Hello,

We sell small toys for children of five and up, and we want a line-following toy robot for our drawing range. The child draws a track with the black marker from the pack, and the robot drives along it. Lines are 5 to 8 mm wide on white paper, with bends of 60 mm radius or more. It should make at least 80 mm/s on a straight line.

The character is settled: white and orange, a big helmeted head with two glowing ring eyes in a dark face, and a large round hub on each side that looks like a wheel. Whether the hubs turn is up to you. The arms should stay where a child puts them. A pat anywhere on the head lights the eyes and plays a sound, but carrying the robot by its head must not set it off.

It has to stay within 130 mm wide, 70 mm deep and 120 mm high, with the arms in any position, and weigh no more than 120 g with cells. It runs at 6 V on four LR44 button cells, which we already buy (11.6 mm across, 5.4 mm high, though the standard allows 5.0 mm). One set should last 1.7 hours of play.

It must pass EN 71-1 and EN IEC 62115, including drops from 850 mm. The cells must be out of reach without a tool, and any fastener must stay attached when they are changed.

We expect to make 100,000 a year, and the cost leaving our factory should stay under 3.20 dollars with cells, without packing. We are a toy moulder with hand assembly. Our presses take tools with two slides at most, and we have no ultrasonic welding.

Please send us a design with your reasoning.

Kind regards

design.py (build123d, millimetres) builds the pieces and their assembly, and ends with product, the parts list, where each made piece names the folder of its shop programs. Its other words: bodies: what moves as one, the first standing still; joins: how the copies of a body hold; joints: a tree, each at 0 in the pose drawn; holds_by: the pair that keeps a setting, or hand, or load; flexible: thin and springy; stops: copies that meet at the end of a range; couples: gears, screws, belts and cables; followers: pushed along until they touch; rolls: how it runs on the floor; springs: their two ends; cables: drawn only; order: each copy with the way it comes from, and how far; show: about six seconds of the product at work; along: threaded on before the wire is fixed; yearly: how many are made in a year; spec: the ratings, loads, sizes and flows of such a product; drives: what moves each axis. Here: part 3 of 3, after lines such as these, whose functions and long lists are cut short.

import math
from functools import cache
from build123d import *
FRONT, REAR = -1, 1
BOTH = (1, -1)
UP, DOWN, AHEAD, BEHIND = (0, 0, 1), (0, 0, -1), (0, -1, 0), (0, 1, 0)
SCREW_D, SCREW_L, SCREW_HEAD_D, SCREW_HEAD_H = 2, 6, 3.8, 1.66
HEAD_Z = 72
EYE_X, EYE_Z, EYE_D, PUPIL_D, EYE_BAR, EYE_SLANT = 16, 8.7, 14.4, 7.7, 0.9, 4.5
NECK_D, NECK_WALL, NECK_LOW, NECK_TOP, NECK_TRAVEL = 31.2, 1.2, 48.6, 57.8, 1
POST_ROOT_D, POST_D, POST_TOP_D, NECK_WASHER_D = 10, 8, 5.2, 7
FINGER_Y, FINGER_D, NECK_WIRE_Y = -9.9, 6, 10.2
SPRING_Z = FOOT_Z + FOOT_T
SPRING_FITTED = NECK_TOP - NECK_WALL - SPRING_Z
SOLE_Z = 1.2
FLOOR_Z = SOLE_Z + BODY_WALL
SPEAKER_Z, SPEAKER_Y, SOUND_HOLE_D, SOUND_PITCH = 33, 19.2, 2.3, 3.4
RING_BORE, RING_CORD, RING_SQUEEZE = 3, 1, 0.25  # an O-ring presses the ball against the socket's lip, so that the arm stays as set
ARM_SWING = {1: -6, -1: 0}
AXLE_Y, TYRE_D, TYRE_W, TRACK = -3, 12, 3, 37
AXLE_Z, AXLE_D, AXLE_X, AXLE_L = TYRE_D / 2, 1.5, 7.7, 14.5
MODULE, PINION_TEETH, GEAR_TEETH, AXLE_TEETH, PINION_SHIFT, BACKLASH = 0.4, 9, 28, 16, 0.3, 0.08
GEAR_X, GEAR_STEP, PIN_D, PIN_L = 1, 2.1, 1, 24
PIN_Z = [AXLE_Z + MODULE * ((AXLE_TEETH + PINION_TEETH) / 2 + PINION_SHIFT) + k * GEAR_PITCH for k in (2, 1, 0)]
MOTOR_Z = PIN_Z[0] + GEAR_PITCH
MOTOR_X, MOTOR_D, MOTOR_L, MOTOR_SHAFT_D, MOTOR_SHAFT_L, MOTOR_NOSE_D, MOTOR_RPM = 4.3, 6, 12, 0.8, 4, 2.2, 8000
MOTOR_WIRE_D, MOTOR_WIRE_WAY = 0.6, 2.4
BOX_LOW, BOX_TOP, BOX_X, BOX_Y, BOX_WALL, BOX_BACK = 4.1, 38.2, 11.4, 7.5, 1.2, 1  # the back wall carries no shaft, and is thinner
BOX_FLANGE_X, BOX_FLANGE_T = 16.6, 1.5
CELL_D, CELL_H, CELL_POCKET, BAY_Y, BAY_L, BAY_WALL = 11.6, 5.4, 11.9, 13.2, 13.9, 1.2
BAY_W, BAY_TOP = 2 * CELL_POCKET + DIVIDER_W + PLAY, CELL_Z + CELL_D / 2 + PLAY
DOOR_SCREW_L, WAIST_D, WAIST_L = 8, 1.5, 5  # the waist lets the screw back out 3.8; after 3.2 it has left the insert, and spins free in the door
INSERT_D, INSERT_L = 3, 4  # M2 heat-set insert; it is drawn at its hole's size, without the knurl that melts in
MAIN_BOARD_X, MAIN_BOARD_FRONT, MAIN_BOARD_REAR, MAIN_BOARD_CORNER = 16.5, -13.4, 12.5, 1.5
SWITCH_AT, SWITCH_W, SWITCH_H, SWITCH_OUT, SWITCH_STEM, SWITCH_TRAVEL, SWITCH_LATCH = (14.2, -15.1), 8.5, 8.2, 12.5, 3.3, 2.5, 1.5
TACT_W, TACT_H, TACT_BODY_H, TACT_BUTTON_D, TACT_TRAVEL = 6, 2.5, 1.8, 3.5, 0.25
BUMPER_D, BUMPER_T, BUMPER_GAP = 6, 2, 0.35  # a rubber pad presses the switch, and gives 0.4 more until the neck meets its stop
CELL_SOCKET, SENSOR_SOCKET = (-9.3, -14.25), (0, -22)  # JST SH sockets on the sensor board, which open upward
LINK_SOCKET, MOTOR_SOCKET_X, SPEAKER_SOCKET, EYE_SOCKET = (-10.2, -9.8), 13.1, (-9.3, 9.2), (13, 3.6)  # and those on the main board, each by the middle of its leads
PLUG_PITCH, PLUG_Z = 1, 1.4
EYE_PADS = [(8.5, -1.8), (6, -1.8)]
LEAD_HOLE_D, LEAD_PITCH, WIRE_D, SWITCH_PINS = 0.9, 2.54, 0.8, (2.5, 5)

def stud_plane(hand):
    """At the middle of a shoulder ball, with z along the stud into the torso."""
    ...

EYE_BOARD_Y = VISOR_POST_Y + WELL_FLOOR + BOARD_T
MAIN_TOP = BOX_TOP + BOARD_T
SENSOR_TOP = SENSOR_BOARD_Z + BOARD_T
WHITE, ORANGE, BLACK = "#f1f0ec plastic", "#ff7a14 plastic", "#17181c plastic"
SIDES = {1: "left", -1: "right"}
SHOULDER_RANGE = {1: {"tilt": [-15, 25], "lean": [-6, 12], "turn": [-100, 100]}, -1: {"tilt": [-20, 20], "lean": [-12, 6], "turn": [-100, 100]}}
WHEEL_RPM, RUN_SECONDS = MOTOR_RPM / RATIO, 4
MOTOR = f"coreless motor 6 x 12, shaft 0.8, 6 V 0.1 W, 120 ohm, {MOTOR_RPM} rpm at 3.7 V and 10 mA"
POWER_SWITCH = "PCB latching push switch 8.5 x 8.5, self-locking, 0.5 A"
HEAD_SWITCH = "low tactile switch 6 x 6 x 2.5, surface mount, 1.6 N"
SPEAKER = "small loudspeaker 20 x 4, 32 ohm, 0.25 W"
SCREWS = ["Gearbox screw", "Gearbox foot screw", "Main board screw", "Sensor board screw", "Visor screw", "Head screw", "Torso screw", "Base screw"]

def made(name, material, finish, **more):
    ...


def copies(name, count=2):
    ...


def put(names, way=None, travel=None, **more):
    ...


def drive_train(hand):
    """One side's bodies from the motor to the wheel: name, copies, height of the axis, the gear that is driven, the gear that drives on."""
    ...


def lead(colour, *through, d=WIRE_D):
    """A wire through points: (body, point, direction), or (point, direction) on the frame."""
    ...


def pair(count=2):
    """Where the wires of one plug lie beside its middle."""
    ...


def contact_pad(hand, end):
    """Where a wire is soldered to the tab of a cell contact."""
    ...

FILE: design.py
def cell_lead(colour, hand, off):
    roof = BAY_TOP + BAY_WALL
    x, y, lane = CELL_SOCKET[0], CELL_SOCKET[1] + off, -BOX_FLANGE_X - 2.6 + off
    return lead(colour, (contact_pad(hand, FRONT), (-1, 0.1, 0.3)), ((-13, 9.5 - off, roof + 3), (-1, -0.3, 0.1)), ((lane, AXLE_Y, roof + 5), AHEAD),
                ((-14, y + 1, SENSOR_TOP + 9 + off), (1, -0.5, 0.2)), ((x, y, SENSOR_TOP + 5.5), DOWN), ((x, y, SENSOR_TOP + 1), DOWN))


def link_lead(colour, off):
    (x, y), (to_x, to_y), top = SENSOR_SOCKET, LINK_SOCKET, MAIN_TOP + PLUG_Z
    turn = 3 * WIRE_D
    return lead(colour, ((x + off, y, SENSOR_TOP + 1), UP), ((x + off, y, SENSOR_TOP + 4.5), UP), ((x - 2 + off, y + 5, SENSOR_TOP + 11), (-0.5, 0.4, 1)),
                ((to_x + off, MAIN_BOARD_FRONT - turn, top - turn), UP), ((to_x + off, MAIN_BOARD_FRONT, top), BEHIND), ((to_x + off, to_y, top), BEHIND))


def motor_lead(colour, hand, off):
    """It rises in the slot of the cradle, well inside the way of the torso's screw posts."""
    y, top, end, turn = AXLE_Y + off, MAIN_TOP + PLUG_Z, MOTOR_X + MOTOR_L, 3 * MOTOR_WIRE_D + 0.1
    out, back = (hand, 0, 0), (-hand, 0, 0)
    return lead(colour, ((hand * end, y, MOTOR_Z), out), ((hand * (end + turn), y, MOTOR_Z + turn), UP), ((hand * (end + turn), y, top - turn), UP),
                ((hand * end, y, top), back), ((hand * MOTOR_SOCKET_X, y, top), back), d=MOTOR_WIRE_D)


def speaker_lead(colour, off):
    """With a spare loop behind the gearbox, so that it is plugged in while the upper body is off."""
    (x, y), top, back = SPEAKER_SOCKET, MAIN_TOP + PLUG_Z, SPEAKER_Y - 3.4
    return lead(colour, ((-6.3, back, SPEAKER_Z + 2 * off), (-1, -0.5, 0)), ((-11 - off, 10.5, 28), DOWN), ((-13 - off, 14, 23.5), (-0.4, 1, 0)), ((-14.3 - off, 18, 28), UP),
                ((x - 2.6 + off, back + 0.8, top - 4), (0.2, 0.2, 1)), ((x + off, y + 4.2, top), AHEAD), ((x + off, y, top), AHEAD))

def eye_lead(colour, pad, off):
    """With a spare loop behind the main board, for the same reason."""
    (x, y), pad_z, behind = EYE_SOCKET, HEAD_Z + EYE_Z + pad[1], MAIN_BOARD_REAR + 1.6
    return lead(colour, ((x, y + off, MAIN_TOP + 1), UP), ((x, y + off, MAIN_TOP + 3.5), UP), ((13.6 + off, 8, MAIN_TOP + 6.2), BEHIND), ((14 + off, behind, BOX_TOP), DOWN),
                ((15.8 + off, behind, 28), DOWN), ((12.3, behind - 1, 24.5 - off), (-1, -0.2, 0)), ((8.8 - off, behind - 1, 28), UP), ((4 - off, behind, BOX_TOP), (-0.5, 0, 1)),
                ((-off, NECK_WIRE_Y, SPRING_Z), UP), ("head", (-off, NECK_WIRE_Y, NECK_TOP), UP), ("head", (3 - off, NECK_WIRE_Y - 1, NECK_TOP + 11), (0.6, -0.3, 1)),
                ("head", (pad[0] + 1, 0, pad_z), AHEAD), ("head", (pad[0], EYE_BOARD_Y + 5, pad_z), AHEAD), ("head", (pad[0], EYE_BOARD_Y, pad_z), AHEAD))


def arm_opening(hand):
    """The way in which an arm's pin half leaves its socket half."""
    return tuple(Vector(BEHIND).rotate(Axis.Z, 90 - 90 * hand + hand * ARM_SWING[hand]))


def rolled_in(group, z, teeth_count, shaft_d):
    """The gear is put up into the teeth of the pinion over it, and rolls on them until its shaft lies in the groove."""
    r = MODULE * teeth_count / 2
    return put(group, turn={"at": [0, AXLE_Y, z + r], "axis": [-1, 0, 0], "angle": round(math.degrees(math.asin((shaft_d / 2 + 0.05) / r)), 1)}, path=[[0, 0, -2.25 * MODULE], [0, -20, 0]])


def gearbox_steps():
    """One half lies open. The motors, each pin with its two gears, and the axles are laid in one after the other."""
    motors, pins, axles = [], [], []
    for n, hand in ((1, 1), (2, -1)):
        side, out, inward = SIDES[hand], (hand, 0, 0), (-hand, 0, 0)
        motors += [{"group": f"{side} motor", "steps": [put([f"Motor can-{n}", f"Motor shaft-{n}"]), put(f"Motor pinion-{n}", inward, 6)]}, put(f"@{side} motor", AHEAD, 20)]
        axles += [{"group": f"{side} axle", "steps": [put(f"Axle-{n}"), put(f"Axle gear-{n}", inward, 5), put(f"Wheel-{n}", out, 8), put(f"Tyre-{n}", out, 8)]},
                  rolled_in(f"@{side} axle", AXLE_Z, AXLE_TEETH, AXLE_D)]
    for k, z in enumerate(PIN_Z, 1):
        pins += [{"group": f"pin {k}", "steps": [put(f"Gear pin-{k}"), put(f"Compound gear-{k}", (1, 0, 0), 14), put(f"Compound gear-{k + 3}", (-1, 0, 0), 14)]},
                 rolled_in(f"@pin {k}", z, GEAR_TEETH, PIN_D)]
    return [put("Gearbox half-2"), *motors, *pins, *axles, put("Gearbox half-1", AHEAD, 20), put("Gearbox screw-1", AHEAD, 12), put("Gearbox screw-2", BEHIND, 12)]


product = {
    "name": "Kids' Buddy line-following toy robot",
    "yearly": 100000,
    "pieces": {
        **made("Base", "ABS", ORANGE), **made("Torso front", "ABS", WHITE), **made("Torso rear", "ABS", WHITE),
        **made("Head front", "ABS", WHITE), **made("Head rear", "ABS", WHITE), **made("Visor", "ABS", BLACK),
        **made("Eye lens", "PC", "#0a9fd0 plastic"),  # it is translucent
        **made("Ear cap", "ABS", ORANGE), **made("Neck", "ABS", WHITE), **made("Neck post", "acetal (POM)", "white plastic"),
        **made("Neck spring", "stainless steel 304", "stainless steel"),
        **made("Shoulder stud", "acetal (POM)", WHITE), **made("Arm socket half", "ABS", WHITE), **made("Arm pin half", "ABS", WHITE),
        **made("Side drum", "ABS", ORANGE), **made("Drum centre", "ABS", WHITE),
        **made("Gearbox half", "ABS", "grey plastic"), **made("Motor pinion", "acetal (POM)", "white plastic"), **made("Compound gear", "acetal (POM)", "white plastic"),
        **made("Axle gear", "acetal (POM)", "white plastic"), **made("Axle", "cold-heading steel C10C", "nickel"),
        **made("Wheel", "acetal (POM)", "white plastic"), **made("Tyre", "rubber NR", "black rubber"),
        **made("Sensor baffle", "ABS", BLACK), **made("Power button", "ABS", ORANGE), **made("Cell door", "ABS", ORANGE),
        **made("Cell contact", "stainless spring steel 301", "nickel", flexible=True, set=True),
        **made("Main board", "FR4", "green"), **made("Sensor board", "FR4", "green"), **made("Eye board", "FR4", "green"),
        "Motor can": {"bought": MOTOR, "material": "steel, nickel plated", "finish": "nickel", "grams": 1.4},
        "Motor shaft": {"bought": MOTOR, "material": "stainless steel", "finish": "steel", "grams": 0.07},
        "Gear pin": {"bought": f"ISO2338 {PIN_D}x{PIN_L}"},
        "Head switch body": {"bought": HEAD_SWITCH, "material": "pa6", "finish": "black plastic", "grams": 0.14},
        "Head switch button": {"bought": HEAD_SWITCH, "material": "pom", "finish": "grey plastic", "grams": 0.025},
        "Power switch body": {"bought": POWER_SWITCH, "material": "pa66", "finish": "black plastic", "grams": 0.97},
        "Power switch stem": {"bought": POWER_SWITCH, "material": "pom", "finish": "white plastic", "grams": 0.13},
        "Infrared emitter": {"bought": "infrared LED 3 mm, flat top, 120 degree beam, 940 nm, 1.2 V 20 mA", "material": "epoxy", "finish": "clear", "grams": 0.12},
        "Line sensor": {"bought": "phototransistor 3 mm, 940 nm, with daylight filter", "material": "epoxy", "finish": "black plastic", "grams": 0.12},
        "Speaker basket": {"bought": SPEAKER, "material": "zinc steel", "finish": "zinc steel", "grams": 2.4},
        "Speaker cone": {"bought": SPEAKER, "material": "paper or polyester film", "finish": "black", "grams": 0.08, "flexible": True},
        "Speaker gasket": {"bought": SPEAKER, "material": "grey board", "finish": "grey", "grams": 0.04},
        "Speaker terminals": {"bought": SPEAKER, "material": "epoxy board with solder pads", "finish": "green", "grams": 0.01},
        "Cell": {"bought": "alkaline button cell LR44 (AG13), 1.5 V 0.13 Ah", "material": "steel", "finish": "nickel", "grams": 1.95},
        "Friction ring": {"bought": f"ORING {RING_BORE}x{RING_CORD}"},
        "Switch pad": {"bought": f"FOOT {BUMPER_D}x{BUMPER_T}"},
        "Door insert": {"bought": f"INSERT M2x{INSERT_L}"},
        "Door screw": {"bought": f"captive pan head screw M2 x {DOOR_SCREW_L}, waisted", "material": "zinc steel", "finish": "zinc steel", "grams": 0.26,
                       "threads": [{"male": True, "d": SCREW_D, "pitch": 0.4, "from": [0, 0, -WAIST_L], "to": [0, 0, -DOOR_SCREW_L]}]},
        "Neck screw": {"bought": f"washer head tapping screw {SCREW_D} x {SCREW_L}, washer {NECK_WASHER_D}", "material": "zinc steel", "finish": "zinc steel", "grams": 0.35,
                       "threads": [{"male": True, "d": SCREW_D, "pitch": -0.8, "from": [0, 0, 0], "to": [0, 0, -SCREW_L]}]},
        **{name: {"bought": f"TAPPING {SCREW_D}x{SCREW_L}"} for name in SCREWS},
    },
    "bodies": {
        "frame": ["Base-1"],
        "head": ["Head front-1", "Head rear-1", "Visor-1", "Eye lens-1", "Eye board-1", "Neck-1", "Switch pad-1", *copies("Ear cap"), *copies("Visor screw"), *copies("Head screw", 3)],
        "left arm": ["Arm socket half-1", "Arm pin half-1", "Friction ring-1"],
        "right arm": ["Arm socket half-2", "Arm pin half-2", "Friction ring-2"],
        "head switch": ["Head switch button-1"],
        "power button": ["Power switch stem-1", "Power button-1"],
        **{body: parts for hand in BOTH for body, parts, *_ in drive_train(hand)},
    },
    "joins": [
        ["Eye lens-1", "Visor-1", "glue"], ["Speaker gasket-1", "Torso rear-1", "glue"], ["Switch pad-1", "Neck-1", "glue"],
        ["Power button-1", "Power switch stem-1", "press"],
        ["Door insert-1", "Base-1", "press"],  # the knurled insert is melted in with a hot tip
        ["Head switch body-1", "Main board-1", "solder"],
        *[[part, "Sensor board-1", "solder"] for part in ("Power switch body-1", "Infrared emitter-1", *copies("Line sensor"))],
        *[[f"{a}-{n}", f"{b}-{n}", how] for n in (1, 2) for a, b, how in (
            ("Motor pinion", "Motor shaft", "press"), ("Axle gear", "Axle", "press"), ("Wheel", "Axle", "press"),
            ("Tyre", "Wheel", "press"),  # stretched by 5% over the wheel's rib
            ("Drum centre", "Side drum", "glue"), ("Arm pin half", "Arm socket half", "glue"))],
        *[[contact, "Base-1", "stake"] for contact in copies("Cell contact", 4)],  # the tab is bent over the bay's roof
    ],
    "joints": [
        *[{"name": body, "type": "hinge", "on": "frame", "moves": body, "at": [hand * TRACK / 2, AXLE_Y, z], "axis": [1, 0, 0]} for hand in BOTH for body, _, z, *_ in drive_train(hand)[::-1]],
        *[{"name": f"{SIDES[hand]} shoulder", "type": "ball", "on": "frame", "moves": f"{SIDES[hand]} arm", "at": list(stud_plane(hand).origin), "axis": list(-stud_plane(hand).z_dir),
           "range": SHOULDER_RANGE[hand], "holds_by": [f"Friction ring-{n}", f"Shoulder stud-{n}"]} for n, hand in ((1, 1), (2, -1))],
        {"name": "neck", "type": "slide", "on": "frame", "moves": "head", "at": [0, 0, NECK_TOP], "axis": list(DOWN), "range": [0, NECK_TRAVEL]},
        {"name": "head switch", "type": "slide", "on": "frame", "moves": "head switch", "at": [0, FINGER_Y, MAIN_TOP + TACT_H], "axis": list(DOWN), "range": [0, TACT_TRAVEL]},
        {"name": "power button", "type": "slide", "on": "frame", "moves": "power button", "at": [*SWITCH_AT, SOLE_Z], "axis": list(UP), "range": [0, SWITCH_TRAVEL],
         "holds_by": ["Power switch body-1", "Power switch stem-1"]},
    ],
    "stops": [{"joint": "neck", "at": at, "between": ["Neck-1", stop]} for at, stop in ((0, "Neck screw-1"), (NECK_TRAVEL, "Neck post-1"))],
    "couples": [{"follows": fast[0], "drive": slow[0], "ratio": -(AXLE_TEETH if slow[4] is None else GEAR_TEETH) / PINION_TEETH, "between": [fast[4], slow[3]]}
                for hand in BOTH for slow, fast in zip(drive_train(hand)[::-1], drive_train(hand)[-2::-1])],
    "followers": [{"joint": "head switch", "between": ["Head switch button-1", "Switch pad-1"], "toward": -1}],
    "springs": [{"copy": "Neck spring-1", "from": ["frame", [0, 0, SPRING_Z]], "to": ["head", [0, 0, SPRING_Z + SPRING_FITTED]]}],
    # A motor has 120 ohm and 3 mN m an ampere. With both stalled on fresh cells it takes 35 mA and gives 0.1 mN m, of which the gears pass on 55%.
    # Running on paper takes 0.3 mN m at each wheel, and 10 mA; the controller reads the cells' voltage and pulses the motors to match, down to full on at 3.7 V.
    "drives": [{"joint": f"{SIDES[hand]} wheel", "by": [f"Motor can-{n}", f"Motor shaft-{n}"], "rated": 0.0014, "peak": 0.003, "speed": round(6 * WHEEL_RPM)} for n, hand in ((1, 1), (2, -1))],
    "rolls": {"along": list(AHEAD), "wheels": [["left wheel", "Tyre-1"], ["right wheel", "Tyre-2"]]},
    # 6 V from four LR44 cells in series, 19 ohm in all with the fuse: a blue link joins the rear contacts, and red and black lead go from the front ones to J1 of the sensor board.
    # There the plus passes a diode against reversed cells, a 200 mA resettable fuse and the latching button underneath, which so cuts the drives.
    # Five leads take the switched 6 V, minus, the emitter and both line sensors to J1 of the main board.
    # The motors hang on the 6 V itself: Q1 pulses the left one on J2, and Q2 the right one on J3, each with diode and capacitor; 50 mA at most, of the 0.5 A that they bear.
    # J3 has its poles the other way round, since the right motor faces the other way.
    # No two leads of the main board have the same plug: JST SH with 2 ways for the left motor, 3 for the right one, 4 for the speaker and 5 for the sensor board; Molex Pico-Clasp for the eyes.
    # 3.3 V, 85 mA at most, from a 250 mA regulator feeds the controller, which reads the line sensors and the head switch, and the voice chip, which plays the speaker on J5 through Q3.
    # The controller's pins light the eye board on J4, through the neck, and flash the emitter, so that daylight is measured between the flashes and taken off.
    # On average: motors 20, eyes 4, emitter 2, controller with pull-ups and bases 3, sound 2 (a tenth of the time): 31 mA.
    # With both motors stalled and a sound playing the 6 V falls to 3.8 V, which the regulator still bears. There is no brake, encoder or fan.
    "cables": [
        *[cell_lead(colour, hand, off) for colour, hand, off in zip(("red", "black"), BOTH, pair()[::-1])],
        lead("blue", (contact_pad(1, REAR), (-1, 0, 0.3)), (contact_pad(-1, REAR), (-1, 0, -0.3))),
        *[link_lead(colour, off) for colour, off in zip(("green", "white", "yellow", "black", "red"), pair(5))],
        *[motor_lead(colour, hand, hand * off) for hand in BOTH for colour, off in zip(("red", "blue"), pair())],
        *[speaker_lead(colour, off) for colour, off in zip(("white", "red"), pair())],
        *[eye_lead(colour, pad, off) for colour, pad, off in zip(("yellow", "black"), EYE_PADS, pair()[::-1])],
    ],
    "order": [
        put("Base-1"), put("Door insert-1", DOWN, 10), put(copies("Cell contact", 4), DOWN, 22),
        {"group": "sensors", "steps": [put("Sensor baffle-1"), put(["Infrared emitter-1", *copies("Line sensor")], DOWN, 20), put("Sensor board-1", UP, 5),
                                       put(["Power switch body-1", "Power switch stem-1"], DOWN, 18), put("Power button-1", DOWN, 5)]},
        put("@sensors", UP, 45), put(copies("Sensor board screw", 3), UP, 30),
        {"group": "gearbox", "steps": gearbox_steps()}, put("@gearbox", UP, 30), put(copies("Gearbox foot screw"), DOWN, 12),
        {"group": "controller", "steps": [put("Main board-1"), put(["Head switch body-1", "Head switch button-1"], UP, 5)]},
        put("@controller", UP, 10), put(copies("Main board screw"), UP, 12),
        {"group": "upper body", "steps": [
            put("Torso front-1"),
            *[step for n, hand in ((1, 1), (2, -1)) for step in (
                {"group": f"{SIDES[hand]} arm", "steps": [put(f"Arm socket half-{n}"), *[put(f"{piece}-{n}", arm_opening(hand), 12) for piece in ("Friction ring", "Shoulder stud", "Arm pin half")]]},
                put(f"@{SIDES[hand]} arm", BEHIND, 20),
                {"group": f"{SIDES[hand]} drum", "steps": [put(f"Side drum-{n}"), put(f"Drum centre-{n}", (hand, 0, 0), 8)]}, put(f"@{SIDES[hand]} drum", BEHIND, 20))],
            {"group": "neck", "steps": [put("Neck post-1"), put("Neck spring-1", UP, 40), put("Neck-1", UP, 45), put("Neck screw-1", UP, 10), put("Switch pad-1", DOWN, 5)]},
            {"group": "head", "steps": [
                put("Head front-1"), {"group": "face", "steps": [put("Visor-1"), put("Eye lens-1", BEHIND, 30)]}, put("@face", AHEAD, 25),
                put("Eye board-1", BEHIND, 20), put(copies("Visor screw"), BEHIND, 25), put(copies("Ear cap"), BEHIND, 15), put("@neck", BEHIND, 22),
                put("Head rear-1", BEHIND, 30), put(copies("Head screw", 3), BEHIND, 45)]},
            put("@head", BEHIND, 40),
            {"group": "back", "steps": [put("Torso rear-1"), put([f"Speaker {part}-1" for part in ("basket", "cone", "gasket", "terminals")], AHEAD, 25)]}, put("@back", BEHIND, 35), put(copies("Torso screw"), BEHIND, 35)]},
        put("@upper body", UP, 35), put(copies("Base screw"), DOWN, 25),
        *[put(cell, DOWN, 16) for cell in copies("Cell", 4)],
        put("Cell door-1", turn={"at": [-BAY_W / 2 - BAY_WALL, BAY_Y, FLOOR_Z], "axis": [0, 1, 0], "angle": 25}, path=[[1.5, 0, -1], [0, 0, -10]]),
        put("Door screw-1", DOWN, 12),  # it is run through the door beforehand, and stays in it
    ],
    "show": [
        {"move": {"left shoulder.turn": -70, "right shoulder.turn": 70, "left shoulder.tilt": -10, "right shoulder.tilt": -15}, "seconds": 0.8},
        {"move": {"left shoulder.turn": -35, "right shoulder.turn": 35, "left shoulder.tilt": 0, "right shoulder.tilt": 0, "left shoulder.lean": 10, "right shoulder.lean": -10}, "seconds": 0.6},
        {"move": {"power button": SWITCH_TRAVEL}, "seconds": 0.2},
        {"move": {"power button": SWITCH_LATCH}, "seconds": 0.1},
        {"light": True, "move": {"neck": NECK_TRAVEL}, "seconds": 0.3},
        {"move": {"neck": 0}, "seconds": 0.2},
        {"move": {"roll": round(RUN_SECONDS * math.pi * TYRE_D * WHEEL_RPM / 60)}, "seconds": RUN_SECONDS, "steady": True},
    ],
    # At 31 mA an LR44 gives only about 0.055 of its 0.13 Ah before the four fall to 3.7 V, which is also an estimate; that sets the hours.
    "spec": {"size": [100, 65, 110], "grams": 85, "volts": 6, "watts": 0.19, "run_hours": 1.7, "use": "toy", "drop_mm": 850},
}
